Hello,

We watch pipelines and borders from farm tracks and forest clearings, and need an unmanned fixed-wing surveillance aircraft that is launched by catapult. We would take 40 a year.

It needs a day camera with zoom, a wide-angle camera and a thermal camera. They must see all round, from 10 degrees below the horizon to straight down. Our own equipment comes on top: up to 22.7 kg, held by four M6 screws in a 160 x 200 mm rectangle. We need 16 hours in the air, and 500 W generated on board at 28 V.

We already own the catapult. Its cradle pushes with two level 8 mm pins, 410 mm apart. It peaks at 10 g, lets go at 27 m/s and takes up to 115 kg. In flight the aircraft must stand 3.8 g. There is no runway, so it comes down on grass, and the cameras must not touch the ground.

Without our equipment and fuel it should weigh 54 kg. The span may be 6.3 m at most, and no piece may be longer than 3.2 m when packed. Two people should rig it within half an hour. It often stands in the sun, where its outside reaches 60 °C, and the wing must keep its shape.

The maker is a sheet, plate and plastics workshop. It has no composite lay-up, and the largest piece it can print is 340 mm long. We aim at 20,000 euros for each finished airframe, without engine, cameras and electronics.

Please tell us what you would propose, and where our wishes collide.

Kind regards

## Design

## What the catapult, the grass and the payload ask

I expect about 62 kg dry. With 22.7 kg of payload and 24 l of petrol (24 × 0.74 = 17.8 kg), take-off mass is 102 kg.

- Launch: 102 × 9.81 × 10 = 10 kN, or 5 kN on each pin.
- Flight: 102 × 9.81 × 3.8 = 3.8 kN of lift.
- Release: with 2.5 m² of wing at 27 m/s, the lift coefficient is 1,000 / (446 × 2.5) = 0.9. Its room below the stall isn't shown: the wing's maximum lift has to be worked out.

## Where engine, wing, fuel and cameras go

| Choice | Taken | Dropped, and why |
|---|---|---|
| Propeller | Nose, direct drive | Behind the wing: needs twin booms, and moves some 14 kg aft |
| Wing | High | Low: its 50 mm deep joiner would cross the floor where cameras and payload go in |
| Landing | On two belly runners | Parachute: 115 kg at 6 m/s needs 64 m², a 9 m canopy, which takes payload room |
| Fuel | In the wings | Fuselage tank: 25 l at 230 × 230 mm takes 470 mm of a 737 mm bay |
| Cameras | Turret on a lift | Fixed turret: it would hang 132 mm below the runners |
| Main spar | Sawn box, milled outer beam | One beam milled from root to tip: 2.2 m of machining against the 20,000 euro aim |

The tailplane sits on top of the fin, well clear of the grass.

## A wing that carries fuel and comes off

A 7075 joiner, 24.6 × 49.6 mm and pocketed to a 6.6 mm web, runs through the fuselage into both main spars. Its section modulus is 8,760 mm³. Half the lift, 1.9 kN, acts 1.21 m out: 2.3 kN m, or 263 MPa. The wing's own mass and fuel relieve this to an estimated 180 MPa.

The main spar is a 30 × 55 × 2.4 mm box. At the break a tapered I-beam is bonded 200 mm into it.

At launch each wing swings aft with an estimated 1,570 N m. A second joiner sits 189 mm behind the first, so the pair takes 1,570 / 0.189 = 8.3 kN. The rear bolts are fitted shoulder screws, because clearance holes would let the wing shift.

The catapult hooks are 10 mm 7075 ribs that bear on the main spar. The pin presses with 5,000 / (8 × 10) = 63 MPa. The slot opens aft, so the aircraft leaves the pin by itself.

## Plastic skins beside petrol, sun and exhaust

Without lay-up, the curved skins become vacuum-formed polycarbonate. It has three weaknesses here:

- **Petrol crazes it.** The fuel lies in four bladders, 25 l in all. Filler and couplings stand in drained nylon cups.
- **It grows more than aluminium.** Over the 1.23 m inner panel and 40 K the difference is 1,230 × 42e-6 × 40 = 2.1 mm. Rigid foam behind the skins is there to stop them rippling.
- **It softens.** The silencer stands on 16 mm ceramic insulators over a 5 mm heat mat, inside an aluminium fairing. The skin's temperature beneath is still to be measured. The firewall has a stainless shield.

## A camera ball that retreats before landing

The 176 mm ball travels 142 mm on four guide rods. A Tr8 × 2 screw drives it with 200 N, against some 35 N of weight. At rest the screw holds itself, so it has no brake; if it creeps under vibration, it needs one. Stowed, the ball ends 10 mm above the runners' soles.

Pan and tilt use direct motors. Taken as a sphere, the 2.5 kg turret has 0.0077 kg m². Reaching 120 °/s in 0.1 s takes 0.16 N m, and each motor is rated at 0.25 N m.

Four rubber mounts of 7 N/mm put the turret at 17 Hz. The engine fires at 54 Hz at full speed, and at some 34 Hz at its slowest in flight. Snubbers catch the turret at launch and landing.

## Moving the surfaces with one kind of servo

Hinge moment is pressure × length × chord² × coefficient. I take 30 m/s (551 Pa), and coefficients of 0.2 for the ailerons and 0.25 for the tail at full throw.

- Each aileron: 2.3 N m needed; two servos give 3.6.
- Elevator: 1.3 needed; two servos give 2.7.
- Rudder: 1.7 needed; one servo gives 1.8, too close for an assumed coefficient.

The bought engine gives 7.5 kW at 6,500 rpm, so the crankshaft carries 11 N m on average, and far more at each firing stroke. A steel hub passes it to the propeller by friction on a 1:10 taper; the key only sets it. The end bolt's grip at those peaks is still to be calculated.

## Materials and processes at 40 aircraft a year

| Pieces | Material | Process, and what it asks |
|---|---|---|
| Skins, fuselage halves, cowl | Polycarbonate | Vacuum forming: halves split at a seam, with draft |
| Skin backing | Foam, PET | Cut flat, curved ones formed hot; the wedge at the trailing edge is routed |
| Most ribs and frames, the pallet | Birch plywood | Laser cutting: flat pieces of 4 to 12 mm |
| Main and outer spars, joiners, hooks, tip tubes | 7075-T6 | Sawing, milling, routing |
| Rear spars, rails, most lift and turret metal | 6061-T6 | Stock sections, an extrusion made to order for the rear spars, cut plate, turning, milling |
| Battery tray, horns, spine fairing, spinner | 5052-H32 | Bending; the spinner is spun |
| Winglets, hood, root fairings, ball shells | PA12 | Powder printing: under 340 mm |
| Exhaust, fire shield, hinge pins | Stainless 304 | Tube, sheet and rod work |
| Propeller hub | 42CrMo4 | Turning |
| Guide rods | Hardened shaft steel | Cut and tapped |
| Runners | Phenolic laminate | Sawing |

Engine, alternator, servos, cameras, bearings, radios, bladders and couplings are bought.

## Leads and hoses that part with the wing

Wing cables run through a conduit in the leading edge, past the fuel. Plugs and dry-break fuel couplings mate blind as the wing slides on. The front antenna's lead takes the free coaxial contact of the right wing's plug, and drops through the conduit's floor. Inside, cables follow the bay's sides to one fused power board. A slip ring lets the turret turn endlessly. The pressure fuel hose wears a fire sleeve ahead of the firewall.

## Building and servicing

Frames, joiners and rails go into the left fuselage half, and the right half closes it. Tail, exhaust and engine follow, then the pallet with the whole turret, from below. Each wing takes four bolts. The two radios come out with the side door, and the turret with the pallet.

## Check against the brief

The model that follows still lacks the propeller stop and the taller runners asked for here; it can't be released without both.

- **40 a year:** to be tested; formed skins and flat-cut frames serve it.
- **Payload 22.7 kg on 160 × 200 mm:** the screw pattern is met; its hold at 10 g is to be tested. With it the balance is an estimated 41 % of mean chord, against a neutral point near 48 %.
- **Cameras:** met; the ball has a thermal, a zoom and a wide-angle one.
- **Views:** missed ahead, where the propeller's tips sweep through the picture; met to the sides, aft and straight down: at 10 degrees, even the top of the thermal camera's opening looks 5 mm under the runners. Under the pallet the 22 mm thick front antenna would stand in the picture too, so it hangs under the right wing, 450 mm out, and ends 113 mm above the ball's centre. There it is 245 mm outboard of the catapult's pin. The brief gives no more of the cradle than its pins, so the antenna's room beside it is to be tested, like its range. The tips have no cheap cure: can the buyer live with their flicker dead ahead?
- **16 hours:** to be tested. The fuel allows 17.8 / 16 = 1.1 kg/h; the power that cruising takes has to be worked out against it.
- **28 V, 500 W:** not shown. The ratings of alternator and regulator just reach it, with nothing to spare; the output at cruising speed is to be tested, and if it falls short, the alternator must grow.
- **Catapult:** pins fit 9.2 mm slots, 2 × 205 = 410 mm apart; 102 kg against 115. The 10 g launch and the release at 27 m/s are to be tested.
- **3.8 g:** to be tested; by calculation the joiner works at 263 MPa, against a yield point near 500. The main spar, weakened by bolt holes near the joiner's end, must be calculated too.
- **Grass landing:** missed. The stowed ball has only 10 mm above the runners' soles, and its opening has no door. The propeller reaches 197 mm below the runners; two small antennas under the tail reach up to 13 mm below them. The front antenna would reach 172 mm below them under the pallet; under the wing it ends some 100 mm above them, and some 50 mm above the ground when a wing tip drops. The tail antennas must be shortened or moved, unless the buyer agrees to treat them as wear parts. A blade that strikes while turning throws splinters, so the autopilot stops the engine on the approach, which rules out a second one (the buyer has yet to agree), and a propeller stop must hold both blades level. What turns the crank until they lie level, and what locks it there against the wind, has still to be worked out. The runners must grow taller ahead of the ball and behind it to keep it off the ground, but stay low beside it, where they would soon shade the thermal camera; trials on rough grass must show how much, and the side and rear views must stay clear.
- **54 kg dry:** missed, at an estimated 62 kg. Aluminium spars and backed plastic skins are the price of having no lay-up. The catapult keeps 115 - 102 = 13 kg in hand, so I ask the buyer whether 62 kg will do.
- **Size:** met; span 5.7 m of 6.3 m, longest piece 2.9 m of 3.2 m.
- **Rigging in half an hour:** to be tested; eight bolts in all, and about 12 kg a wing.
- **Wing shape at 60 °C:** to be tested.
- **20,000 euros:** not costed. Sawn spars, laser-cut ribs and one servo type serve it.

One more limit: above about 31 m/s, full rudder needs more than the servo's rated torque. Before release it needs a stronger servo, or less throw at speed.

design.py (build123d, millimetres) builds the pieces and their assembly, and ends with product, the parts list, where each made piece names the folder of its shop programs. Part 1 of 8:

FILE: design.py
"""Catapult-launched surveillance aircraft: high wing, T-tail, nose engine, retractable camera turret.

x runs to the left wing, y aft from the spinner's tip, z up from the thrust line.
"""

import math
from collections import namedtuple
from functools import cache

from build123d import *


THRUST_Z = 332.3
BOND = 0.15  # glue line between skins and what they hold
SEAM = 0.09  # half of the glue line where the edges of two skins meet
LEFT, RIGHT = 1, -1
SIDES = (LEFT, RIGHT)
UPPER, LOWER = 1, -1

# Half aerofoils: a round nose up to a part of the chord, then a flat at an angle
Foil = namedtuple("Foil", "flat_from angle fullness wall")
WING_WALL, TAIL_WALL, BODY_WALL = 1.4, 1.1, 2
INCIDENCE = 1.2  # the wing's flat underside lies level
WING_FOIL = {UPPER: Foil(0.62, 10.5, (0.42, 0.22, 1.535, 0.42), WING_WALL), LOWER: Foil(0.22, INCIDENCE, (0.8, 0.2, 1.05, 0.4), WING_WALL)}
TAIL_FOIL = dict.fromkeys((UPPER, LOWER), Foil(0.31, 5, (0.6, 0.25, 1.05, 0.4), TAIL_WALL))
FIN_FOIL = Foil(0.4, 4.7, (0.6, 0.28, 1.02, 0.4), BODY_WALL)

# Wing. Stations are (span, leading edge, chord) in the wing's own frame.
WING_Y, WING_Z, DIHEDRAL = 753, 120, 2.3
ROOT_X, BREAK_X, JOINT_X, TIP_X, ROOT_CHORD = 144.5, 1374, 2350, 2728, 510
WING_PLAN = [(ROOT_X, 0, ROOT_CHORD), (BREAK_X, 0, ROOT_CHORD), (JOINT_X, 35, 395)]
TIP_PLAN = [WING_PLAN[-1], (TIP_X, 206, 194)]
WINGLET = [(0, 0, 0, 206, 194), (30, 2, 10, 221, 178), (56, 12, 35, 240, 160), (73, 33, 60, 264, 143), (97, 89, 67, 325, 108), (128, 162, 67, 406, 66)]  # out, up, cant, leading edge, chord
WINGLET_PLUG, WINGLET_WALL = 28, 2.4
AILERON_HINGE = (348, 299)  # behind the root's leading edge, at the break and at the joint
GROUND_PLANE_D, GROUND_PLANE_OPENING, GROUND_PLANE_AT, MAST_H = 216, 200, (2545, 259), 84

# Tail
TAIL_Z, TAIL_HALF, TAIL_CAP = 544, 600, 16
TAIL_PLAN = [(-TAIL_HALF, 2639, 222), (0, 2575, 316), (TAIL_HALF, 2639, 222)]
ELEVATOR_Y, ELEVATOR_LIP = 2787, 6
FIN_TE, FIN_TOP = 2890, 519
FIN_PLAN = [(-20, 2560, FIN_TE - 2560), (60, 2255, FIN_TE - 2255), (FIN_TOP, 2595, FIN_TE - 2595)]
FIN_BEVEL, FIN_BEVEL_Z = (3.3, 0.9, 2.5), (-6, 60)  # the sheet thins over the trailing edge under the rudder
RUDDER_FOOT, RUDDER_RAKE, RUDDER_LIP = (2705, 57), 6, 9
RUDDER_H = 454  # the top clears the lowered elevator
FLAP_GAP = 3  # at the ends of every control surface

# Fuselage. Rows are (y, half width, bottom, top, lower radius, upper radius).
FIREWALL_Y, KINK_Y, HALF_WIDTH, BELLY_Z = 480, 1370, 142, -143
CROWN = 2.5  # belly and deck fall away from the seam, so that the halves leave their tools
CORNER_LOW, CORNER_HIGH = 26, 20
DECK_Z = (132, 146)  # at the firewall and at the kink
HUMP_Y, HUMP_H, HUMP_FRONT, HUMP_REAR = 930, 50, 165, 215  # the deck rises over the wing
CONE_END = [(2690, 25, 5, 57, 16, 12), (2728, 9, 14, 38, 6, 5)]
KEEL = [(2340, 10, -24, 20, 8, 8), (2410, 16, -45, 20, 13, 12), (2480, 21, -64, 20, 18, 15), (2550, 24, -77, 20, 21, 17), (2620, 24, -82, 20, 21, 18), (2690, 20.5, -74, 16, 18, 17),
        (2760, 14.5, -59, 7, 12, 12), (2830, 9.5, -43, -2, 8, 8), (2908, 6, -27, -14, 4.6, 4.6)]
KEEL_END = 2900  # open there, as a drain
BLEND_R, BLEND_SUNK, BLEND_Y = 10, 0.4, {"fin": (2265, 2700), "keel": (2375, 2700)}

# Nose
COWL = [(134, 77, -83, 77, 70, 72), (191, 96, -98, 89, 64, 70), (249, 114, -112, 101, 54, 62), (306, 129, -124, 111, 43, 50), (364, 138, -134, 120, 33, 36), (421, 141, -141, 127, 28, 26), (479, HALF_WIDTH, BELLY_Z, DECK_Z[0], CORNER_LOW, CORNER_HIGH)]
COWL_WALL, PRINT_WALL = 1.4, 2.2  # of the formed and of the sintered covers
GILL_Y, GILL_Z, GILL_X = (382, 445), (-95, 55), (141, 161)
HOOD = [(177, 42, 198), (209, 76, 211), (241, 106, 222), (273, 127, 230), (305, 137, 235), (337, 139, 237), (369, 138, 238), (401, 136, 238), (433, 134, 238)]  # y, half width, top
HOOD_CHEEK_Z, INLET_W, INLET_Z, INLET_DEPTH = 160, 70, (122, 172), 22
SPINE_HALF, SPINE_R, SPINE_WALL, SPINE_GAP, SPINE_LIFT, SPINE_TAB = 62, 20, 1, 3.5, 0.1, (80, 20)  # a tab's reach from the seam, and its width
SPINE_RIDGE = [(436, 238), (755, 287), (1040, 266)]  # two straight runs of sheet
ROOT_FAIRING_Y, ROOT_FAIRING_X, ROOT_FAIRING_T = (780, 1115), 128, 1.3  # as long as the powder bed
SPINNER_D, SPINNER_Y, SPINNER_NOSE_D, SPINNER_WAIST, SPINNER_HOLE = 150, (2, 128), 40, (57, 60), (29, 15, 7)  # waist: radius, y
SPINNER_WALL, BLADE_CUT = 1.5, (22, 90, 10)  # a cut-out's half width, front end and radius leave 3 round the blade
PROP_D, PROP_Y, PROP_PITCH, PROP_ANGLE = 686, (93, 125), 400, 15
BLADE = [(20, 32, 24), (65, 42, 16), (110, 52, 11), (160, 52, 8), (210, 44, 6), (260, 32, 5), (305, 19, 3), (PROP_D / 2, 8, 1.5)]  # radius, chord, thickness

# Turret
BALL_Y, BALL_Z, BALL_R, BALL_HALF, BALL_FACE, TILT_POSE = 790, -158, 88, 55.5, 62, 15
WINDOWS = [(0, 27, 62), (23, -29, 42), (-23, -29, 42)]  # x, z, diameter: thermal, zoom, wide

# Blade antennas: y of the leading edge, root chord, tip chord, how far the tip's leading edge lies aft, height, thickness
Blade = namedtuple("Blade", "y root tip sweep height thick")
VIDEO_BLADE = Blade(WING_Y + 6, 108, 70, 20, 180, 22)
VIDEO_LEAD = (450, 22)  # under the right wing: along the span, and behind the leading edge
RADIO_BLADE = Blade(2204, 78, 50, 16, 112, 14)
TAIL_BLADE = Blade(2602, 88, 52, 36, 72, 14)
SPINE_BLADE = Blade(1764, 76, 60, 26, 190, 26)
DOME_Y, DOME_D, DOME_H = 1686, 48, 32
SPINE_BLADE_FOOT, RADIO_BLADE_FOOT, DOME_EARS, ANTENNA_FOOT_T = 50, 32, (76, 20), 3
SATCOM_Y, SATCOM_SIZE, GNSS_Y, GNSS_SIZE, PUCK_Y, PUCK_Z, PUCK_D = 1310, (50, 80, 14), 1509, (36, 44, 12), 2662, 24, (66, 40)
BREATHER_AT, STATIC_AT, BREATHER_D, STATIC_PORT = (1537, -85), (1832, -57), 6, (16, 12)  # in the left side (y, z); the right side has a static port too
PLY, THIN_PLY, THICK_PLY = 6, 4, 9

# Inside the wing. From the root to the break, one fuel bladder lies ahead of the main spar and one between the spars: 25 l in all.
SPAR_V, SPAR_W, SPAR_H, SPAR_WALL = 153, 30, 55, 2.4
REAR_SPAR_V, REAR_SPAR_W, REAR_SPAR_WALL, REAR_SPAR_FLOOR = 342, 16, 2, 4
# A joiner has 0.4 to 0.6 of play across its spar and 0.6 above; its bolts draw it down on the spar's floor. tap: tapped and drilled depths
Joiner = namedtuple("Joiner", "v floor wide high half thread bolts tap")
MAIN_JOINER = Joiner(SPAR_V, SPAR_WALL, 24.6, 49.6, 420, 8, (231, 396), (18, 22))
REAR_JOINER = Joiner(REAR_SPAR_V, REAR_SPAR_FLOOR, 11.6, 26.6, 255, 6, (175, 235), (20, 23))
FITTED_BOLT, FITTED_WASHER = (8, 12, 11, 13, 5.5), (8.4, 16, 1.6)  # ISO 7379: shoulder, its length, thread, head
FITTED_SEAT, FITTED_DRILL = (8.02, 7), (7.8, 7.5)  # the shoulder's seat in the joiner, reamed and drilled: diameter, depth
JOINERS, JOINER_CHAMFER, JOINER_BOLT_X, WING_BOLT_PLAY = (MAIN_JOINER, REAR_JOINER), 1, 105, 0.4
JOINER_POCKETS, JOINER_POCKET_H, JOINER_POCKET_DEEP = [(0, 66), (120, 214), (248, 379)], 28, 9
POST_X, POST_Z, POST_D, POST_SPIGOT, POST_TAP = 80, 129, 16, (12, 6), (19, 23)  # two posts set the joiners' distance and the wings' incidence
OUTER_SPAR_PLUG, OUTER_SPAR_WALL, OUTER_SPAR_LAND, OUTER_SPAR_HOLES, OUTER_SPAR_HOLE_D = 200, 2, 6, (1550, 1850, 2250), 20
OUTER_RIB_X = (1790, 2140)
NOSE_TUBE_V, NOSE_TUBE_WALL, NOSE_WIRE = 26, 1.2, (17, 5, 12)
CORE_T, LINER_T, OUTER_CORE_T, CORE_PLAY = 3, 0.5, 6, 0.5  # round the fuel the foam is thin, and has an inner skin
CORE_NOSE, CORE_TAIL_V, CORE_NOTCH = 0.05, 490, (2126, 230)  # where the foam begins, as a part of the chord, and ends; its corner is cut away under the tip tube
CELL_WALL, CELL_PLAY, HOSE_D, AIR_HOSE_D = 0.4, 0.02, 6, 4
NECK_D, NECK_WINDOW, NECK_START, NECK_CLAMP = 30, 33, 2, (6, 7, 0.8)  # the clamp's place, width and thickness
ROOT_RIB_T, ROOT_RECESS, COUPLING_EAR, COUPLING_FLANGE, COUPLING_SPIGOT, COUPLING_BORES = 4, 3.5, 21, (38, 8, 1.5), 16, ((-3.2, HOSE_D), (4, AIR_HOSE_D))  # fuel below, air above
WIRE_WAY, FRONT_PORT, REAR_PORT = (72, 5, 16), (108, 14), (250, 17)  # chordwise, up, diameter
WING_SOCKET, FUEL_SOCKET, SOCKET_FLANGE, SOCKET_GAP = (24, 20, 10, 22), (20, 15, 10, 18), 3, 2  # outside, plug, depth, length; the mouth's distance from the wing's root
WELL, WELL_GAP, WELL_FLANGE, NIPPLE = (27, 23, 11, 19), 1, 4, (5, 2.5, 6)  # outside, bore, depth, length; a drain nipple's outside, bore and length
TIP_TUBE, TIP_DOWEL, TIP_WIRE, TIP_TUBE_WALL, TIP_SOCKET = (243, 7, 14), (100, 11, 6), (205, 12, 10), 2, (10, 6, 5, 12)
TIP_LUG, TIP_LUG_BORE, TIP_LOCK_D = (16, 20, 23), 10.2, 4.2  # along the span, along the chord, high; the bore above its sole; the tube's cross hole
TIP_LOCK_X = 2660  # near the tube's free end, where it is hardly bent
SHOE_X, SHOE_V, SHOE_T = 205, (128, 248), 10  # the catapult's cradle pushes here
HOOK_V, HOOK_PIN, HOOK_SOLE, HOOK_JAW, CUTTER_R = 204, 8, 2, (5, 18), 3.2  # the cradle's pin; the jaw's thickness and reach
HOOK_PLAY, HOOK_FLARE = 1.2, (8, 3)  # the shoes lean with the wings, and the pin lies level; the lead-in's length and drop
LENS_AT, LENS_SIZE = (1368, 235), (54, 56)
STRIP_X, STRIP_V, STRIP = (690, 985), (345, 365), (105, 22)

# Hinges and servos
HINGE_REACH, HINGE_PIN_D, HINGE_ARM_T, HINGE_EYE_D, HINGE_SLOT = 24, 3, 4, 10, 7
HINGE_PIN_CHAMFER, HINGE_FUNNEL, RUDDER_PIN_OVER = 0.8, 6.5, 9  # the funnels catch a pin that sags on its way in
AILERON_RIBS, AILERON_ARMS, AILERON_SERVOS = (6, 494, 970), (12.5, 487.5, 963.5), (278, 608)
ELEVATOR_RIBS, ELEVATOR_ARMS, ELEVATOR_SERVOS = (142, 594), (-587.5, -135.5, 135.5, 587.5), (200, -200)
RUDDER_RIBS, RUDDER_ARMS, RUDDER_SERVO = (3, 227, 451), (9.5, 220.5, 444.5), 110
HATCH, HATCH_T, HATCH_R, HATCH_Y, HATCH_PLAY = (76, 66), 1.5, 5, -66, 0.6
HATCH_SCREWS = [(x, y) for x in (-31, 31) for y in (-27.5, 27.5)]
SERVO_FRAME, SERVO_FRAME_T, SERVO_WINDOW = (96, 66), 4, (70, 45)
SERVO, SERVO_X, SERVO_AXIS_Y, SERVO_SCREWS = (46, 42, 20), -9, 10, [(-26, -14), (8, 14)]
ARM_X, ARM_T, ARM_REACH, LINK_BALL, LINK_BALL_W, LINK_REACH = 20, 4, 24, 8, 6, 18
HORN_T, HORN_DROP, HORN_Y, HORN_FOOT = 3, 13, (8, 40), 20

# Inside the tail
TAIL_TUBE, TAIL_RIB_X, TAIL_BOLTS_Y, CAP_PLUG, CAP_SCREW_SEAT = (2676, 0, 16), (105, 350), (2622, 2706), 12, 10
SADDLE_Y, SADDLE_TOP, TAIL_SEAT, TAIL_WELL, TAIL_SOCKET = 2613, 11, 7, 12.6, (14, 10, 6, 16)  # heights above the tailplane's middle; the bolts bear in wells
SADDLE_POCKET = ((2718, 2751), 9, 32)  # ends, half width, depth
FIN_RIB_Z, FIN_CAP_T, FIN_SPAR_X, TAIL_WIRE, TAIL_TUBE_WALL = 300, 8, (-45, 458), (2652, 8), 1
PITOT_D, PITOT_Y, PITOT_Z = 4, (2576, 2610), (503, 523.5)  # under the tailplane's nose, above the slipstream: mouth and stem, foot and axis

# Inside the fuselage
FIREWALL_T, FIRE_SHIELD_T = 12, 0.5
BAY_Y, BAY_HALF, BAY_R, BAY_TOP = (493, 1230), 115, 10, 100
PALLET_Z, PALLET_PLAY, TURRET_HOLE_R = -138, 0.7, 97
RAIL_X, RAIL, RAIL_T, RAIL_SCREW_X, RAIL_PITCH, RAIL_HOLES = 120, 20, 4, 107, 132, 7
CLEAT, CLEAT_T, CLEAT_HOLE, CLEAT_Z, RAIL_HOLE_Z = 16, 4, 10, -100, -119  # angles that bolt the rails to every frame; the holes' distance from the heel
RAIL_CLEAT_L, CLEAT_SCREW_Z, FIREWALL_CLEAT_L = 48, 9, 15
RUNNER, RUNNER_OVER, RUNNER_MITRE, RUNNER_SINK = (16, 8), 27, 60, 11  # wear strips for the belly landing; their reach past the end screws, and the countersinks
RAMP_Y, RAMP_NOSE, RAMP_PROUD, TURRET_WELL_Z, TURRET_WELL_SHOULDER = (1150, 1219, 1229), 1, 0.8, -80, 99.5  # the ramp's front, crest and rear
BULKHEAD_Y, CONE_FRAME_Y, TRAY_Z = 1363, (1820, 2280), -40
DOOR_AT, DOOR, DOOR_LAP, DOOR_FRAME_T = (1570, 30), (300, 100), 14, 3
LONGERON, LONGERON_T, LONGERON_Y, LONGERON_L = 15, 1.2, 1374, 900
STRAP_HALF, STRAP_T, STRAPS = 20, 2.1, {"deck": (1492, 760), "keel": (1374, 900), "belly": (1240, 118)}  # under the seam: front end, length
BEARER_Y, BEARER, BEARER_SCREW_X, PAYLOAD_HOLE_X = (930, 1130), (192, 20, 10), 40, 80  # the payload bolts down on four M6
TOP_HATCH_Y, TOP_HATCH, TOP_HATCH_T, TOP_OPENING_D = 1430, 108, 5, 50
TOP_HATCH_SCREWS = [(42, 0), (-42, 0), (8, -42), (-8, 42)]
FILLER_AT, SAFETY_AT, GROUND_POWER_AT, PORT_D = (94, 548), (1300, 40), (1300, -10), 16
SCUPPER, SCUPPER_HOLE = (36, 32, 28, 7), 32.5  # rim, outside, bore, depth
FILLER_NECK, FILLER_THREAD, FILLER_CAP = (19, 28), (16, 8), (22, 11)  # the neck stands up out of the scupper, under a dark cap
DRAIN_MASTS_AT, DRAIN_MAST, TANK_VENT = [(1040, 88), (1070, 68)], (8, 24, 28, 10), (14, 20, 6)  # under the right wing (y, z): for the vent and for the drains; tube, collar, out, in
COAX_X, COAX_D = 4.5, 5  # each antenna's lead ends in an MMCX plug of 4, which hangs out of this hole until the antenna goes on
SPINE_SCREWS = [(s * 72, y) for s in SIDES for y in (520, 780, 990)]
HEAT_PLATE_Y, HEAT_PLATE, HEAT_SCREW_X, HEAT_BIG_SCREW_X, HEAT_BEARER_H = (1058, 1246), (195, 218, 1), 82, 60, 13
STANDOFF_H = 10
STEADY_Y, STEADY_T, STEADY_HALF = 86, 1.5, (22, 13)  # on the heat plate, over the rear bearer

# Electrical units: size and place on the tray (x, y) or the firewall (x, z)
TRAY_UNITS = {"Autopilot": ((130, 60, 46), (0, 1650, 0)), "Transponder": ((70, 44, 24), (88, 1540, 90)), "Satcom modem": ((56, 44, 18), (88, 1430, 90))}  # and their turn
DOOR_UNITS = {"Video radio": ((90, 56, 24), -64), "Command radio": ((90, 50, 24), 64)}  # along the door
BAY_UNITS = {"Engine controller": ((120, 64, 30), (0, -45)), "Header tank": ((110, 80, 100), (0, 72)), "Fuel pump": ((64, 32, 34), (0, 9))}
REGULATOR = ((100, 34, 28), (0, -110))
BATTERY, CHARGER = ((156, 76, 46), (596, -71)), ((80, 44, 22), (596, -60))  # at the right and the left wall (y, z), well forward for the balance
BATTERY_TRAY_T, SHELF_Y, SHELF_X, SHELF_TAB_Y, SHELF_TAB_Z, BATTERY_TRAY_WINDOW = 3, (512, 674), -91, (678, 696), -126, (112, 40)
TRAY_FLANGE_X, TRAY_FLANGE_Z, TRAY_BOLTS, CLINCH_STUD = -115, (-63, -34), [(-123, -56), (-123, -41)], (5.9, 15)  # on the firewall; a stud's head and length
SOCKETS = {"Autopilot": ("bus B", "bus A", "bus C", "pitot", "static", "deck GNSS", "tail GNSS"), "Transponder": ("supply", "mast", "dome"), "Satcom modem": ("antenna", "supply"),
           "Video radio": ("rear blade", "supply", "video in", "front blade"), "Command radio": ("keel blade", "spine blade", "supply"),
           "Engine controller": ("throttle", "pump", "supply", "sensors", "ignition"), "Header tank": (RIGHT, LEFT), "Fuel pump": ("in", "out"), "Regulator": ("out", "in"),
           "Battery": ("charge", "out"), "Charger": ("out", "in")}
UNIT_EAR = (14, 16, 3)
POWER_BOARD, POWER_BOARD_Y, DRIVE_BOARD, DRIVE_BOARD_Y = (218, 90), 1490, (110, 80), 594
BOARD_T, BOARD_R, BOARD_INSET, BOARD_SCREW_D = 1.6, 3, 6, 4.3
FIREWALL_PORTS = [(-112, 10, 16), (78, 9, 16), (112, 10, 16), (112, -22, 16)]  # harness, fuel, ignition, sensors
SLEEVE_D, LEAD_D = 10, 4  # the fuel hose in its fire sleeve; the ignition and sensor leads
CABLE_BUSHES = [(16, 13), (10, 10), (5, 6), (OUTER_SPAR_HOLE_D, 5)]  # hole, length
# The power board's plugs stand in four groups: the sources, and three RS-485 buses that share no wire
SOURCES = ("generator", "ground power", "battery", "charger", "safety plug")
BUSES = {"A": ("engine", "left wing", "left elevator", "rudder", "autopilot A"), "B": ("right wing", "right elevator", "transponder", "command radio", "autopilot B"),
         "C": ("turret", "payload", "satcom modem", "video radio", "autopilot C")}
POWER_PLUGS = {name: (x + 18 * k, y) for names, (x, y) in zip((SOURCES, *BUSES.values()), ((-88, -33), (16, -33), (-88, 33), (16, 33))) for k, name in enumerate(names)}
DRIVE_PLUGS = {"pan motor": (-34, -33), "pan encoder": (-17, -33), "slip ring": (5, -33), "lift motor": (32, -33), "supply": (32, 33), "video": (14, 33), "upper switch": (-28, 33), "lower switch": (-12, 33)}

# Engine module
CRANK_D, CRANK_Y, KEY, KEY_Y = 20, (118, 413), (6, 25), (141, 396)
KEYWAY_TO, CRANK_WASHER = CRANK_D / 2 + 2.8, (28, 5)
CRANK_TAPER, CRANK_NOSE_D, HUB_DRAW = 0.1, 18, 1.5  # 1:10; the hub stops short of the crank's shoulder
CASE_Y, CYLINDER_Y, HEAD_Z, LUG, INTAKE_Y, EXHAUST_AT = (160, 375), 300, 178, 52, 348, (-88, 360, 166)
CRANK_SENSOR, HEAD_SENSOR = (82, 330, 0), (62, 332, 168)  # where their leads leave
EXHAUST_PCD, EXHAUST_TURN, EXHAUST_BEND_Y, EXHAUST_STUB_D, WRAP_T, WRAP_X = 48, 35, 332, 30, 5, -54  # the wrap begins beside the fins
ALTERNATOR_D, ALTERNATOR_L, ALTERNATOR_PCD = 100, 40, 88
BUFFER, BUFFER_STUD, BUFFER_AT, MOUNT_T = (40, 30), 23, (92, 72), 6
CLIP_W, CLIP_WALL, CLIP_TAB, CLIP_REACH, CLIP_Z, CLIP_LUG = 12, 2.3, 2.2, 8, (49, 33), ((84, 109), (25, 62))  # P-clips on the mount, for the fuel hose and the ignition lead
HUB_D, HUB_PILOT, HUB_Y, PROP_PCD = 64, 30, (116, 131, 141, 156.5), 48
BACKPLATE_HOLES = (22, 102, 8)  # diameter, circle, count
RIM_Y, RIM_BORE, RIM_SCREW_Y, RIM_SCREW_ANGLES = 116, 132, 121.5, (-63, -21, 21, 63)  # the backplate's flange; four screws between each two blades
PROP_WASHER_T, PROP_BOSS, NOSE_CUP = 6, (16, 12), (36, 32, 26, 16, 22)  # cup: collar, body, recess, y of its floor and of its back
SPINNER_POST, POST_BELL, POST_SOCKET = (19, 12), (35.5, 23), 5  # outside and bore; the bell's outside, and the y of its floor
COWL_BRACKET, COWL_PAD_X, COWL_BRACKET_Z, COWL_HOLE = (25, 5, 20), 140.1, (88, -96), 14
COWL_SLOT_Y, HOOD_SCREW_AT, HOOD_EAR_X = 222, (290, 158), (80, 92)
COWL_SLOT_HALF, COWL_TAB, COWL_TAB_SCREW_X, COWL_TABS_AT = 63, (16, 16, 4), -9, [(166, UPPER), (166, LOWER), (330, LOWER)]  # half width, length, thickness
HOOD_BRACKET_Y, HOOD_BRACKET_Z, HOOD_FOOT_X, HOOD_FOOT_Y, HOOD_FOOT_TAP = (272, 297), (95, 166), 84.5, (279, 291), (10, 13)  # cut from bar
PIPE_D, PIPE_WALL, ELBOW_R, ELBOW_LEG, BELLOWS_END = 24, 1, 40, 48, 637
BELLOWS_D, LAGGING_D, LAGGING_Y, ELBOW_NOTCH = 30, 40, (374, 626), (622, 212)  # the notch in the fairing's right wall: from y, up to z
SILENCER_D, SILENCER_Z, SILENCER_Y, SILENCER_PLATE_T = 60, 232, (685, 985), 1.5
SILENCER_LEG_X, SILENCER_LEG_W, SILENCER_HEEL, SILENCER_TOE, SILENCER_GROWTH = 27, 14, 18, 8, 2  # it grows aft when hot
INSULATOR, INSULATOR_TAP, SHOULDER = (12, 16), 7, (5, 1.8)
MAT_T, MAT_X, MAT_Y = 5, (58, 118), (628, 750)  # under the silencer, and out under the elbow
TAIL_PIPE_D, TAIL_PIPE_Y, NOZZLE_D, NOZZLE_END = 32, (900, 1213), 16, 1257

# Turret, in its own frame about the ball's centre
CRADLE_X, CRADLE_Y, CRADLE_T, CRADLE_ARM, CRADLE_WEB = 50, 39, 3, 27, (39, 52)
STUB_PCD, STUB_PILOT, STUB_BORE, STUB_SEAT = 41, 16, 10, (52, 0.3)  # the seat is skimmed after bending
GYRO, GYRO_Z = (36, 12, 24), -1
STUB_FLANGE_D, V_RING_D, SHELL_HOLE, SHELL_COLLAR = 50, 60, 59, (66, 51)  # V-ring V-50A; the shell grips it in a collar: outside, inner end
SEAM_FLANGE, SEAM_CORD, SEAM_GROOVE, SEAM_SCREW_AT, DESICCANT = (6.5, 4), (2, 3), (2.6, 1.5), (78, 27), (24, 12)  # flange: depth, half width; cord: diameter, depth; screws: radius, angle
SKIRT_ROOM, SKIRT_WALL, SKIRT_GASKET, SKIRT_NOTCH = (57, 8, 42), 3, (2, 1.4), (5, 6)  # round the tilt motor: bore, half width and end of the cable way; gasket free and squeezed; notch: half width, height
YOKE_LEADS, YOKE_LEAD_X = {LEFT: [(0, 2.5)], RIGHT: [(2.4, 2), (-1.4, 2.5)]}, 68.5  # down the arms: y, diameter
YOKE_X, YOKE_PLATE, YOKE_BOSS, YOKE_BOSS_D, YOKE_NECK, YOKE_EAR = 57, 9, 20, 56, 36, 36
YOKE_WIRE_Z, YOKE_WIRE_D, YOKE_TAP = 84, 10, (10, 13)
BRIDGE_Z, BRIDGE_T, BRIDGE_PCD, BRIDGE_PILOT = 96, 8, 39, 20
BRIDGE_SCREW_Y, BRIDGE_DOWEL_Y, BRIDGE_DOWEL, DOWEL_HOLE, BEARING_FLOAT = 13, 6, (3, 12), (3.02, 7, 9), 0.4  # reamed and drilled depths
BIG_BEARING, SMALL_BEARING, MOTOR = (30, 42, 7), (20, 32, 7), (26, 50, 8)  # bore, outside, width
RETAIN = 0.03  # play on the diameter for retaining compound
JOURNAL, BEARING_SEAT = BIG_BEARING[0] - RETAIN, BIG_BEARING[1] + RETAIN
PAN_Z, PAN_D, PAN_H, PAN_FLANGE_D, PAN_PCD, PAN_CAP_PCD, PAN_BORE = 113, 64, 28, 126, 84, 57, 12.5
PAN_CAP_H, PAN_COVER_H, MOTOR_SEAT, PAN_FLANGE_T, PAN_CAP_TAP = 11, 14, 13, 3, (7, 10)
ISOLATOR, ISOLATOR_STUD, ISOLATOR_PCD, ISOLATOR_SWAY = (10, 15), 10, 114, 2  # diameter and height; the housing's room in the carriage
SNUBBER, SNUBBER_HOLE, SNUBBER_GAP = (14, 6.5), 10, (2.5, 2)  # base and neck; the flange's travel down and up
SLIP_RING_D, SLIP_RING_HOLE, SLIP_RING_ROOM = 12.4, 12.8, (13.5, 11)  # the cover's hole; the shaft's counterbore round the fixed part
PAN_LEAD = (22.5, PAN_Z + PAN_H - 6.5, 5)  # the motor's lead leaves the housing: angle, height, diameter
CIRCLIP_Z, CIRCLIP_GROOVE = PAN_Z + PAN_H + 3 + SMALL_BEARING[2], (19, 1.3)
CARRIAGE_T, GUIDE_AT, GUIDE_D, GUIDE_TAP, BUSH, SLEEVE = 10, (72, 85), 10, (14, 18), (19, 29), (14, 1.9)
LIFT, DROP = 110, 32  # up to stow, and on down until the thermal camera looks level under the belly
SCREW_Y, SCREW_L, STEPPER_Z, STEPPER, STEPPER_HOLES = -128, 170, 68, 42.3, 31
SENSOR_X, SENSOR_L, SENSOR_GAP = 27, 30, 0.4  # the gap at the hard stop is set by the sensor's nuts
HAT_HALF, HAT_W, HAT_T, HAT_FOOT, TOP_FRAME_T = 38, 46, 2, 20, 3
STAY_W, STAY_T, STAY_Y, STAY_SCREW_Y = 20, 3, (-75, -130, -245, -269), -259  # upper end, the two bends, toe

# Screws: head diameter, head height, key
HEADS = {"ISO4762": {3: (5.5, 3, 2.5), 4: (7, 4, 3), 5: (8.5, 5, 4), 6: (10, 6, 5), 8: (13, 8, 6)},
         "ISO7380": {3: (5.7, 1.65, 2), 4: (7.6, 2.2, 2.5), 5: (9.5, 2.75, 3), 6: (10.5, 3.3, 4), 8: (14, 4.4, 5)},
         "ISO10642": {4: (8.96, 2.48, 2.5), 5: (11.2, 3.1, 3)}, "TAPPING": {2.9: (5.5, 2.4, 2), 4.2: (8, 3.5, 3)}}
PITCH = {3: 0.5, 4: 0.7, 5: 0.8, 6: 1, 8: 1.25}
NYLOCS = {3: (5.5, 2.4, 4), 4: (7, 3.2, 5), 8: (13, 6.8, 9.2)}  # across flats, height of the hexagon and in all
CLEAR = {3: 3.4, 4: 4.5, 5: 5.5, 6: 6.6, 8: 9}


def tan(degrees):
    return math.tan(math.radians(degrees))


def sin(degrees):
    return math.sin(math.radians(degrees))


def cos(degrees):
    return math.cos(math.radians(degrees))


def along(rows, x):
    """The row at x, on the straight lines between the rows."""
    a, b = next(((a, b) for a, b in zip(rows, rows[1:]) if x <= b[0]), rows[-2:])
    return tuple(p + (q - p) * (x - a[0]) / (b[0] - a[0]) for p, q in zip(a, b))


def longer(rows, by):
    """The rows run on past both ends."""
    return [along(rows, rows[0][0] - by), *rows[1:-1], along(rows, rows[-1][0] + by)]


def lines(*points):
    return [Edge.make_line(a, b) for a, b in zip(points, points[1:])]


def block(x, y, z):
    """A box between two values of each coordinate."""
    return Solid.make_box(abs(x[1] - x[0]), abs(y[1] - y[0]), abs(z[1] - z[0]), Plane((min(x), min(y), min(z))))


def rod(d, start, way, length):
    return Solid.make_cylinder(d / 2, length, Plane(start, z_dir=way))


def facing(point, normal, x_dir=(1, 0, 0)):
    """A place whose z is the normal, and whose x lies as near to x_dir as it can."""
    normal, x_dir = Vector(normal).normalized(), Vector(x_dir)
    return Plane(point, x_dir - normal * x_dir.dot(normal), normal).location


def point(place, x=0, y=0, z=0):
    return (place * Pos(x, y, z)).position


def way(place, x, y, z):
    return point(place, x, y, z) - place.position


# ---------------------------------------------------------------- aerofoils


def nose(x, le, chord, foil, side, inset=0, sweep=0):
    """The round front of a half aerofoil, inset below its outer face."""
    a, b, c, d = foil.fullness
    y = foil.flat_from * chord
    z = (chord - foil.wall - y) * tan(foil.angle) + foil.wall / cos(foil.angle)
    curve = Edge.make_bezier((0, 0), (0, a * z), (b * y, c * z), (y - d * y, z + d * y * tan(foil.angle)), (y, z)).geom_adaptor()
    steps, points = [k / 12 for k in range(13)], []
    for t in steps:
        p, q = Vector(curve.Value(t)), Vector(curve.DN(t, 1)).normalized()
        deep = inset * math.hypot(1, q.Y * tan(sweep))
        points.append((x, le + p.X + q.Y * deep, side * (p.Y - q.X * deep)))
    return Edge.make_spline(points, parameters=steps)


def outer_tail(start, x, te, angle, wall, side):
    """The flat from start to the trailing edge, and the edge's own radius."""
    arc = [(x, te - wall + wall * sin(a), side * wall * cos(a)) for a in (angle, 45, 90)]
    return [Edge.make_line(start, arc[0]), Edge.make_three_point_arc(*arc)]


def half_outline(x, le, chord, foil, side, inset=0, sweep=0):
    """The edges of a half aerofoil, from the leading to the trailing edge."""
    front = nose(x, le, chord, foil, side, inset, sweep)
    if inset < foil.wall:
        return [front, *outer_tail(front @ 1, x, le + chord - inset, foil.angle, foil.wall - inset, side)]
    return [front, Edge.make_line(front @ 1, (x, le + chord - foil.wall - (inset - foil.wall) / sin(foil.angle), 0))]


def outline(station, foils, inset=0):
    """A whole aerofoil."""
    upper, lower = (half_outline(*station, foils[side], side, inset) for side in (UPPER, LOWER))
    ends = [upper[-1] @ 1, lower[-1] @ 1]
    return Wire([*upper, *(lines(*ends) if (ends[0] - ends[1]).length > 0.01 else []), *lower])


def foil_body(plan, foils, inset=0):
    return Solid.make_loft([outline(station, foils, inset) for station in plan], ruled=True)


def wall_between(outer, inner):
    return Wire([*outer, Edge.make_line(outer[-1] @ 1, inner[-1] @ 1), *inner[::-1], Edge.make_line(inner[0] @ 0, outer[0] @ 0)])


def closed_below(edges, side, depth, land=0):
    """Closes a half outline beyond its parting plane, with draft. A forming tool has a land behind the sharp trailing edge."""
    a, b = edges[0] @ 0, edges[-1] @ 1
    step = [b + (0, land, -side * land / 10)] if land else []
    return Wire([*edges, *lines(b, *step, (b.X, b.Y + land + depth / 10, -side * depth), (a.X, a.Y - depth / 10, -side * depth), a)])


def above_seam(shape, side):
    return shape.split(Plane.XY.offset(side * SEAM), Keep.TOP if side == UPPER else Keep.BOTTOM)


def skin(plan, foil, side):
    """One skin of a wing or tail."""
    return above_seam(Solid.make_loft([wall_between(half_outline(*s, foil, side), half_outline(*s, foil, side, foil.wall)) for s in longer(plan, -SEAM)], ruled=True), side)


def half_body(plan, foil, side, inset, depth, sweep=0, land=0):
    return Solid.make_loft([closed_below(half_outline(*s, foil, side, inset, sweep), side, depth, land) for s in plan], ruled=True)


# ---------------------------------------------------------------- control surfaces

# frame: the skins' own; rows: (x, hinge, trailing edge) in it; angle: half of the wedge; hinge: x runs along the hinge line
Flap = namedtuple("Flap", "frame rows angle wall hinge")

AIR = Pos(0, 0, THRUST_Z)
WING = {s: Pos(0, WING_Y, WING_Z) * Rot(0, -s * DIHEDRAL, 0) for s in SIDES}
CHORD = Rot(-INCIDENCE, 0, 0)
PANEL = {s: WING[s] * CHORD for s in SIDES}
TAIL = Pos(0, 0, TAIL_Z)
FIN = Plane((0, 0, 0), (0, 0, 1), (-1, 0, 0)).location  # its x is the height, its upper side the right one
AILERON_MEAN = (WING_FOIL[UPPER].angle - WING_FOIL[LOWER].angle) / 2


def aileron(side):
    apex = [Vector(side * x, le + chord - WING_WALL, 0) for x, le, chord in WING_PLAN[1:]]
    hinge = [Vector(a.X, y, (a.Y - y) * tan(AILERON_MEAN)) for a, y in zip(apex, AILERON_HINGE)]
    aft = (apex[0] - hinge[0]).normalized()
    up = (apex[1] - apex[0]).cross(aft).normalized()  # the right aileron is the left one turned over
    plane = Plane(hinge[0], aft.cross(up), up)
    ends = [(plane.to_local_coords(h), plane.to_local_coords(a)) for h, a in zip(hinge, apex)]
    rows = longer([(h.X, h.Y, a.Y + WING_WALL) for h, a in ends], -FLAP_GAP)
    frame = PANEL[side] * plane.location
    return Flap(frame, rows, WING_FOIL[UPPER].angle - AILERON_MEAN, WING_WALL, frame * facing((0, 0, 0), (0, 0, 1), ends[1][0]))


AILERON = {s: aileron(s) for s in SIDES}
ELEVATOR_FRAME = TAIL * Pos(0, ELEVATOR_Y, 0)
ELEVATOR = Flap(ELEVATOR_FRAME, longer([(x, 0, le + chord - ELEVATOR_Y) for x, le, chord in TAIL_PLAN], -FLAP_GAP), TAIL_FOIL[UPPER].angle, TAIL_WALL, ELEVATOR_FRAME)
RUDDER_FRAME = Pos(0, *RUDDER_FOOT) * Rot(-RUDDER_RAKE, 0, 0) * FIN
RUDDER = Flap(RUDDER_FRAME, [(x, 0, (FIN_TE - RUDDER_FOOT[0] - x * sin(RUDDER_RAKE)) / cos(RUDDER_RAKE)) for x in (0, RUDDER_H)], FIN_FOIL.angle * cos(RUDDER_RAKE), BODY_WALL, RUDDER_FRAME)


def flap_outline(flap, row, side, inset=0):
    """Half a section of a control surface: a nose round the hinge, then a flat."""
    x, hinge, te = row
    r = (te - flap.wall - hinge) * sin(flap.angle) + flap.wall - inset
    front = Edge.make_three_point_arc(*[(x, hinge + r * sin(a), side * r * cos(a)) for a in (-90, -45, flap.angle)])
    if inset < flap.wall:
        return [front, *outer_tail(front @ 1, x, te, flap.angle, flap.wall, side)]
    return [front, Edge.make_line(front @ 1, (x, hinge + r / sin(flap.angle), 0))]


def flap_skin(flap, side):
    return above_seam(Solid.make_loft([wall_between(flap_outline(flap, r, side), flap_outline(flap, r, side, flap.wall)) for r in flap.rows], ruled=True), side)


# ---------------------------------------------------------------- fuselage lines


def deck(y):
    """Height of the fuselage's top seam."""
    if y > KINK_Y:
        return body_row(y)[3]
    base = DECK_Z[0] + (DECK_Z[1] - DECK_Z[0]) * (y - FIREWALL_Y) / (KINK_Y - FIREWALL_Y)
    return base + HUMP_H * math.exp(-(((y - HUMP_Y) / (HUMP_FRONT if y < HUMP_Y else HUMP_REAR)) ** 2))


def body_row(y):
    return (y, HALF_WIDTH, BELLY_Z, deck(y), CORNER_LOW, CORNER_HIGH) if y <= KINK_Y else along([body_row(KINK_Y), CONE_END[0]], y)


def on_deck(x, y, lift=0):
    """A place on the fuselage's top, z outward."""
    rise = deck(y + 0.5) - deck(y - 0.5)
    side = math.copysign(tan(CROWN), x) if x else 0
    return facing((x, y, deck(y) - abs(x) * tan(CROWN)), (side, -rise, 1)) * Pos(0, 0, lift)


def inset_rows(rows, wall):
    """The rows of the room inside a wall."""
    out = []
    for k, (y, half, low, high, r_low, r_high) in enumerate(rows):
        a, b = rows[max(k - 1, 0)], rows[min(k + 1, len(rows) - 1)]
        t = [wall * math.hypot(1, (b[i] - a[i]) / (b[0] - a[0])) for i in (1, 2, 3)]
        out.append((y, half - t[0], low + t[1], high - t[2], r_low - wall, r_high - wall))
    return out


def hoop_side(row, side, past=0):
    """One side of a cross section, from the keel to the deck: two crowned flats, two radii and the slab side."""
    y, half, low, high, r_low, r_high = row
    arcs = []
    for z, r, up, angles in ((low, r_low, -1, (CROWN, 45, 90)), (high, r_high, 1, (90, 45, CROWN))):
        centre = z - up * ((half - r) * tan(CROWN) + r / cos(CROWN))
        arcs.append(Edge.make_three_point_arc(*[(side * (half - r + r * sin(a)), y, centre + up * r * cos(a)) for a in angles]))
    keel, top = (-side * past, y, low - past * tan(CROWN)), (-side * past, y, high + past * tan(CROWN))
    return [Edge.make_line(keel, arcs[0] @ 0), arcs[0], Edge.make_line(arcs[0] @ 1, arcs[1] @ 0), arcs[1], Edge.make_line(arcs[1] @ 1, top)]


def hoop(row):
    return Wire([*hoop_side(row, LEFT), *hoop_side(row, RIGHT)])


def half_loft(rows, past, ruled=False):
    sides = [hoop_side(row, LEFT, past) for row in rows]
    return Solid.make_loft([Wire([*e, Edge.make_line(e[-1] @ 1, e[0] @ 0)]) for e in sides], ruled)


@cache
def fuselage_bodies(inside, land=0):
    """Centre body, tail cone, keel and fin of the left half, each reaching past the seam."""
    wall, run, past = (BODY_WALL, 10, 14) if inside else (0, 0, 4)
    first = FIREWALL_Y - run
    centre = inset_rows([body_row(first + (KINK_Y - first) * k / 20) for k in range(21)], wall)
    cone = [centre[-1], inset_rows([body_row(KINK_Y), CONE_END[0]], wall)[1], inset_rows([CONE_END[0], along(CONE_END, CONE_END[1][0] - wall)], wall)[1]]
    keel = inset_rows(KEEL, wall)
    fin = [along(FIN_PLAN, FIN_PLAN[0][0] + wall), FIN_PLAN[1], along(FIN_PLAN, FIN_TOP - SEAM + run)]
    return [half_loft(centre, past), half_loft(cone, past, ruled=True), half_loft(keel, past + 1), half_body(fin, FIN_FOIL, LOWER, wall, past + 2, 36, land).moved(FIN)]


def rolled(ball, bodies, sunk):
    """Rolls a ball into the crease between two bodies: its centre, and the way out of each body where it touches."""
    for _ in range(5):
        gaps = [ball - body.closest_points(ball)[0] for body in bodies]
        (m, n), (u, v) = (gap.normalized() for gap in gaps), (BLEND_R - sunk - gap.length for gap in gaps)
        ball += (m * (u - v * m.dot(n)) + n * (v - u * m.dot(n))) / (1 - m.dot(n) ** 2)
    return ball, m, n


@cache
def creases():
    """Where the fin and the keel leave the tail cone. The blends sink in where they run out."""
    _, cone, keel, fin = fuselage_bodies(False)
    steps = [k / 16 for k in range(17)]
    stations = lambda name, power=1: [(t, BLEND_Y[name][0] + (BLEND_Y[name][1] - BLEND_Y[name][0]) * t ** power) for t in steps]
    sunk = lambda t: BLEND_SUNK + 1.5 * (t in (0, 1))
    return [[rolled(Vector(min(110 * t, 46), y, deck(y) + BLEND_R), (cone, fin), sunk(t) if t else BLEND_SUNK) for t, y in stations("fin", 2)],
            [rolled(Vector(min(20 + 60 * t, 36), y, body_row(y)[2] - BLEND_R), (cone, keel), sunk(t)) for t, y in stations("keel")]]


def blends(wall):
    """Fill the creases, outside or on the inner face of the wall."""
    def section(ball, m, n):
        r, mid = BLEND_R + wall, (m + n).normalized()
        a, b = ball - m * r, ball - n * r
        return Wire([Edge.make_three_point_arc(a, ball - mid * r, b), *lines(b, b - n * 2, ball - mid * (r + 3) / mid.dot(m), a - m * 2, a)])

    return [Solid.make_loft([section(*place) for place in crease]) for crease in creases()]


@cache
def fuselage_shell():
    with BuildPart() as shell:
        for body in fuselage_bodies(False) + blends(0):
            add(body)
        for room in fuselage_bodies(True) + blends(BODY_WALL):
            add(room, mode=Mode.SUBTRACT)
        split(bisect_by=Plane.YZ.offset(SEAM))
        split(bisect_by=Plane.XZ.offset(-KEEL_END))
    return shell.part


def cowl_rows(wall=0):
    return inset_rows(longer(COWL, 6), wall)


def cowl_body(wall=0):
    return Solid.make_loft([hoop(row) for row in cowl_rows(wall)])


def hood_body(wall=0):
    """A dome over the cylinder between two overhanging cheeks, on a neck that sinks into the cowl."""
    sections = []
    for k, (y, half, top) in enumerate(HOOD):
        a, b = HOOD[max(k - 1, 0)], HOOD[min(k + 1, len(HOOD) - 1)]
        flare = (b[1] - a[1]) / (b[0] - a[0])
        neck, rise = 0.8 * half, top - HOOD_CHEEK_Z
        side = [Vector(p) for p in ((neck, 55), (neck, 90), (neck + 2, 116), (0.93 * half, 137), (half, HOOD_CHEEK_Z), (0.9 * half, HOOD_CHEEK_Z + 0.3 * rise), (0.66 * half, HOOD_CHEEK_Z + 0.58 * rise), (0.4 * half, HOOD_CHEEK_Z + 0.9 * rise))]
        points = [*side, Vector(0, top), *[Vector(-p.X, p.Y) for p in side[::-1]]]
        y += wall * (k == 0) + bool(wall) * (k == len(HOOD) - 1)
        moved = []
        for i, p in enumerate(points):
            t = (points[min(i + 1, len(points) - 1)] - points[max(i - 1, 0)]).normalized()
            deep = wall * math.hypot(1, flare * t.Y)
            moved.append((p.X - t.Y * deep, y, p.Y + t.X * deep - wall * (i in (0, len(points) - 1))))
        curve = Edge.make_spline(moved, parameters=list(range(len(moved))))
        sections.append(Wire([curve, Edge.make_line(moved[-1], moved[0])]))
    return Solid.make_loft(sections)


def spine_frame(k):
    """On the ridge of the fairing's nose (0) or main part (1); y runs along it."""
    (y0, z0), (y1, z1) = SPINE_RIDGE[k:k + 2]
    return Pos(0, y0, z0) * Rot(math.degrees(math.atan2(z1 - z0, y1 - y0)), 0, 0)


def spine_hem(k, hand):
    """The lower edge of a wall, as (y, z): just clear of the deck, and on the right cut away over the exhaust elbow."""
    (y0, _), (y1, _) = SPINE_RIDGE[k:k + 2]
    notch, high = ELBOW_NOTCH
    end = notch if (k, hand) == (0, RIGHT) else y1
    hem = [(y, deck(y) - SPINE_HALF * tan(CROWN) + SPINE_GAP) for y in (y0 + (end - y0) * n / 8 for n in range(9))]
    return hem + [(notch, high), (y1, high)] * (end < y1)


def spine_tabs(k):
    """For each tab its side, its screw's place, and a frame under it whose y runs along the deck."""
    (y0, _), (y1, _) = SPINE_RIDGE[k:k + 2]
    return [(math.copysign(1, x), on_deck(x, y), Pos(0, y, on_deck(x, y).position.Z) * Rot(math.degrees(math.atan(deck(y + 0.5) - deck(y - 0.5))), 0, 0)) for x, y in SPINE_SCREWS if y0 < y < y1]


def spine_tab_line():
    """The middle line of a left tab, as (x, z) in its frame: in the wall, the corner, the toe."""
    wall = SPINE_HALF - SPINE_WALL / 2
    corner, toe = ((x, (SPINE_SCREWS[0][0] - x) * tan(CROWN) + SPINE_LIFT + SPINE_WALL / 2) for x in (wall, SPINE_TAB[0]))
    return (wall, 2 * SPINE_GAP), corner, toe


# ---------------------------------------------------------------- places

ACROSS = Plane.YZ.location  # a flat piece that stands across the span
UPRIGHT = Plane.XZ.location  # a flat piece that stands across the fuselage; its z points forward
OVER = Rot(0, 180, 0)
AFT = Rot(-90, 0, 0)  # turns z aft
WING_FLOOR = -(ROOT_CHORD - WING_WALL) * sin(INCIDENCE)  # inner face of the flat lower skin
SPAR_Z = WING_FLOOR + BOND + SPAR_H / 2
MAIN_SPAR = CHORD.inverse() * Pos(0, SPAR_V, SPAR_Z)
REAR_SPAR = CHORD.inverse() * Pos(0, REAR_SPAR_V, 0)
SPAR_FLOOR = WING_FLOOR + BOND  # the underside of both spars
COVE = Pos(0, -HINGE_REACH - PLY, 0)  # front face of a spar that carries hinges
AILERON_SPAR = PANEL[LEFT].inverse() * AILERON[LEFT].hinge * COVE
FIN_SPAR = FIN.inverse() * RUDDER.hinge * COVE
TAIL_SPAR = Pos(0, ELEVATOR_Y, 0) * COVE
HANDED = {LEFT: Pos(0, 0, 0), RIGHT: Rot(0, 0, 180)}
NOSE_RIB_X, TANK_X = (ROOT_X + PLY / 2, BREAK_X - PLY / 2), (SHOE_X + SHOE_T / 2, BREAK_X - PLY)
ROOT_FACE_X, BAFFLE_X = ROOT_X + ROOT_RECESS, TANK_X[0] - THIN_PLY / 2  # between the spars the shoe stands for the baffle
CELL_X, CELL_L, LINING = sum(TANK_X) / 2, TANK_X[1] - TANK_X[0] - 2 * CORE_PLAY, CORE_T + LINER_T + 2 * BOND
FRONT_BAY, REAR_BAY = (NOSE_TUBE_V, SPAR_V - SPAR_W / 2), (SPAR_V + SPAR_W / 2, REAR_SPAR_V - REAR_SPAR_W / 2)
TIP_RIB_X = (JOINT_X + PLY / 2, TIP_X - WINGLET_PLUG - PLY / 2)
TIP_TUBE_X = (OUTER_RIB_X[1] - 10, TIP_X - WINGLET_PLUG)
TIP_LOCKS = {s: Pos(s * TIP_LOCK_X, *TIP_TUBE[:2]) * CHORD.inverse() for s in SIDES}  # on the tip tube's axis, square to the flat underside

TIP_SCREWS = {s: TIP_LOCKS[s] * Pos(0, 0, -TIP_LUG_BORE - BOND - WING_WALL) * OVER for s in SIDES}
WING_FRAME_Y = [WING_Y + SPAR_V + s * (MAIN_JOINER.wide + THICK_PLY) / 2 for s in (-1, 1)]
PIN_FRAME_Y = WING_Y + REAR_SPAR_V + (REAR_JOINER.wide + PLY) / 2
POST_Y = (WING_Y + SPAR_V + MAIN_JOINER.wide / 2, WING_Y + REAR_SPAR_V - REAR_JOINER.wide / 2)
POSTS = [(s * POST_X, POST_Z) for s in SIDES]
JOINER_PLACES = {j: Pos(0, WING_Y + j.v, WING_Z + (SPAR_FLOOR + j.floor + j.high / 2) / cos(DIHEDRAL)) * UPRIGHT for j in JOINERS}
JOINER = JOINER_PLACES[MAIN_JOINER]
WING_BOLTS = {j: [WING[s] * Pos(s * x, j.v, SPAR_FLOOR) * OVER for s in SIDES for x in j.bolts] for j in JOINERS}
JOINER_BOLTS = [JOINER * Pos(s * JOINER_BOLT_X, JOINER_BOLT_X * tan(DIHEDRAL)) for s in SIDES]
UNDER_WING = {s: WING[s] * Pos(0, 0, WING_FLOOR - WING_WALL - 0.1) for s in SIDES}
RAIL_Y = (FIREWALL_Y + FIREWALL_T, BULKHEAD_Y - PLY / 2)
RAIL_SCREWS_Y = [sum(RAIL_Y) / 2 + (k - (RAIL_HOLES - 1) / 2) * RAIL_PITCH for k in range(RAIL_HOLES)]
PALLET_SCREWS = [(s * RAIL_SCREW_X, y) for s in SIDES for y in RAIL_SCREWS_Y if y < BAY_Y[1]]
PALLET_TOP = PALLET_Z + PLY
CLEAT_FRAMES = [(WING_FRAME_Y[0], THICK_PLY, -1), (WING_FRAME_Y[1], THICK_PLY, 1), (PIN_FRAME_Y, PLY, 1), (BULKHEAD_Y, PLY, -1)]  # y, thickness, the side that the cleats are on
RAIL_CLEATS = [Plane((s * RAIL_X, y + end * t / 2, CLEAT_Z), (s, 0, 0), (0, 0, s * end)).location for y, t, end in CLEAT_FRAMES for s in SIDES]
FIREWALL_CLEATS = [Plane((s * (RAIL_X - RAIL_T), RAIL_Y[0], RAIL_HOLE_Z), (-s, 0, 0), (0, 0, -s)).location for s in SIDES]
CLEAT_HOLES = [(s * (RAIL_X + CLEAT_HOLE), CLEAT_Z + t * CLEAT_SCREW_Z, CLEAR[4]) for s in SIDES for t in SIDES]
FIREWALL_CLEAT_SCREWS = [(s * (RAIL_X - RAIL_T - CLEAT_HOLE), RAIL_HOLE_Z) for s in SIDES]
RAIL_BOLTS_Y = [y + end * (t / 2 + CLEAT_HOLE) for y, t, end in CLEAT_FRAMES]
RAIL_BOLT_HOLES = sorted(s * (y - sum(RAIL_Y) / 2) for y in (*RAIL_BOLTS_Y, sum(SHELF_TAB_Y) / 2) for s in SIDES)  # alike from both ends, to serve on either side
RUNNER_Y = (PALLET_SCREWS[0][1] - RUNNER_OVER, PALLET_SCREWS[-1][1] + RUNNER_OVER)
BATTERY_X = BODY_WALL + BOND + BATTERY_TRAY_T - HALF_WIDTH  # the inner face of the tray's back
FIRE_FACE = FIREWALL_Y - FIRE_SHIELD_T
MOUNT_Y = FIRE_FACE - BUFFER[1] - MOUNT_T
BUFFERS = [(s * BUFFER_AT[0], t * BUFFER_AT[1]) for s in SIDES for t in SIDES]
LUGS = [(s * LUG, t * LUG) for s in SIDES for t in SIDES]
COWL_BRACKETS = [Pos(s * COWL_PAD_X, FIRE_FACE, z) * (Rot(0, 0, 180) if s == LEFT else Rot(180, 0, 0)) for s in SIDES for z in COWL_BRACKET_Z]
PROP = Rot(0, -PROP_ANGLE, 0)
TURRET = Pos(0, BALL_Y, BALL_Z)
TILT = TURRET * Rot(TILT_POSE, 0, 0)
OUTWARD = {LEFT: ACROSS, RIGHT: Rot(0, 0, 180) * ACROSS}  # z along the tilt axis, y up
GUIDES = [(s * GUIDE_AT[0], t * GUIDE_AT[1]) for s in SIDES for t in SIDES]
BUSH_Z = PAN_Z + CARRIAGE_T / 2 - BUSH[1] / 2 + 0.5
GUIDE_Z = (PALLET_TOP - BALL_Z, BUSH_Z + BUSH[1] + LIFT)
HAT_SCREWS = [(s * (HAT_HALF + HAT_FOOT - 7), SCREW_Y + t * 14) for s in SIDES for t in SIDES]
STAY_SCREWS = [(s * GUIDE_AT[0], STAY_SCREW_Y) for s in SIDES]
BEARER_SCREWS = [(s * BEARER_SCREW_X, y) for y in BEARER_Y for s in SIDES]
CONE_SLOPE = (CONE_END[0][1] - HALF_WIDTH) / (CONE_END[0][0] - KINK_Y)
DOOR_SCREWS = [(k * (DOOR[0] - DOOR_LAP) / 2, t * (DOOR[1] - DOOR_LAP) / 2) for k in (-1, 0, 1) for t in SIDES]
SPINE_PLACES = [on_deck(x, y) for x, y in SPINE_SCREWS]
TOP_HATCH_PLACES = [on_deck(x, TOP_HATCH_Y + y) * Rot(0, 0, 90) for x, y in TOP_HATCH_SCREWS]
HEAT_ENDS = [Vector(0, y, deck(y) - HEAT_SCREW_X * tan(CROWN)) for y in HEAT_PLATE_Y]
HEAT_PLACE = facing((HEAT_ENDS[0] + HEAT_ENDS[1]) / 2, Vector(1, 0, 0).cross(HEAT_ENDS[1] - HEAT_ENDS[0])) * Pos(0, 0, HEAT_BEARER_H)
HEAT_SPAN = (HEAT_ENDS[1] - HEAT_ENDS[0]).length
HEAT_SCREWS = [(s * HEAT_SCREW_X, t * HEAT_SPAN / 2) for t in (-1, 1) for s in SIDES]
HEAT_BIG_SCREWS = [(s * HEAT_BIG_SCREW_X, -HEAT_SPAN / 2) for s in SIDES]
STEADY = HEAT_PLACE * Pos(0, STEADY_Y, HEAT_PLATE[2]) * UPRIGHT
ELBOW_START = Vector(EXHAUST_AT[0], BELLOWS_END - 10, EXHAUST_AT[2])
ELBOW_WAY = (Vector(0, ELBOW_START.Y, SILENCER_Z) - ELBOW_START).normalized()
ELBOW_Y = ELBOW_START.Y + ELBOW_LEG + ELBOW_R
INSULATORS = [on_deck(s * SILENCER_LEG_X, y + end * SILENCER_HEEL, 0.02) for end, y in zip((-1, 1), SILENCER_Y) for s in SIDES]
SILENCER_FEET = [place * Pos(0, 0, INSULATOR[1]) for place in INSULATORS]
PAN_FLANGE_Z = PAN_Z + CARRIAGE_T + ISOLATOR[1]
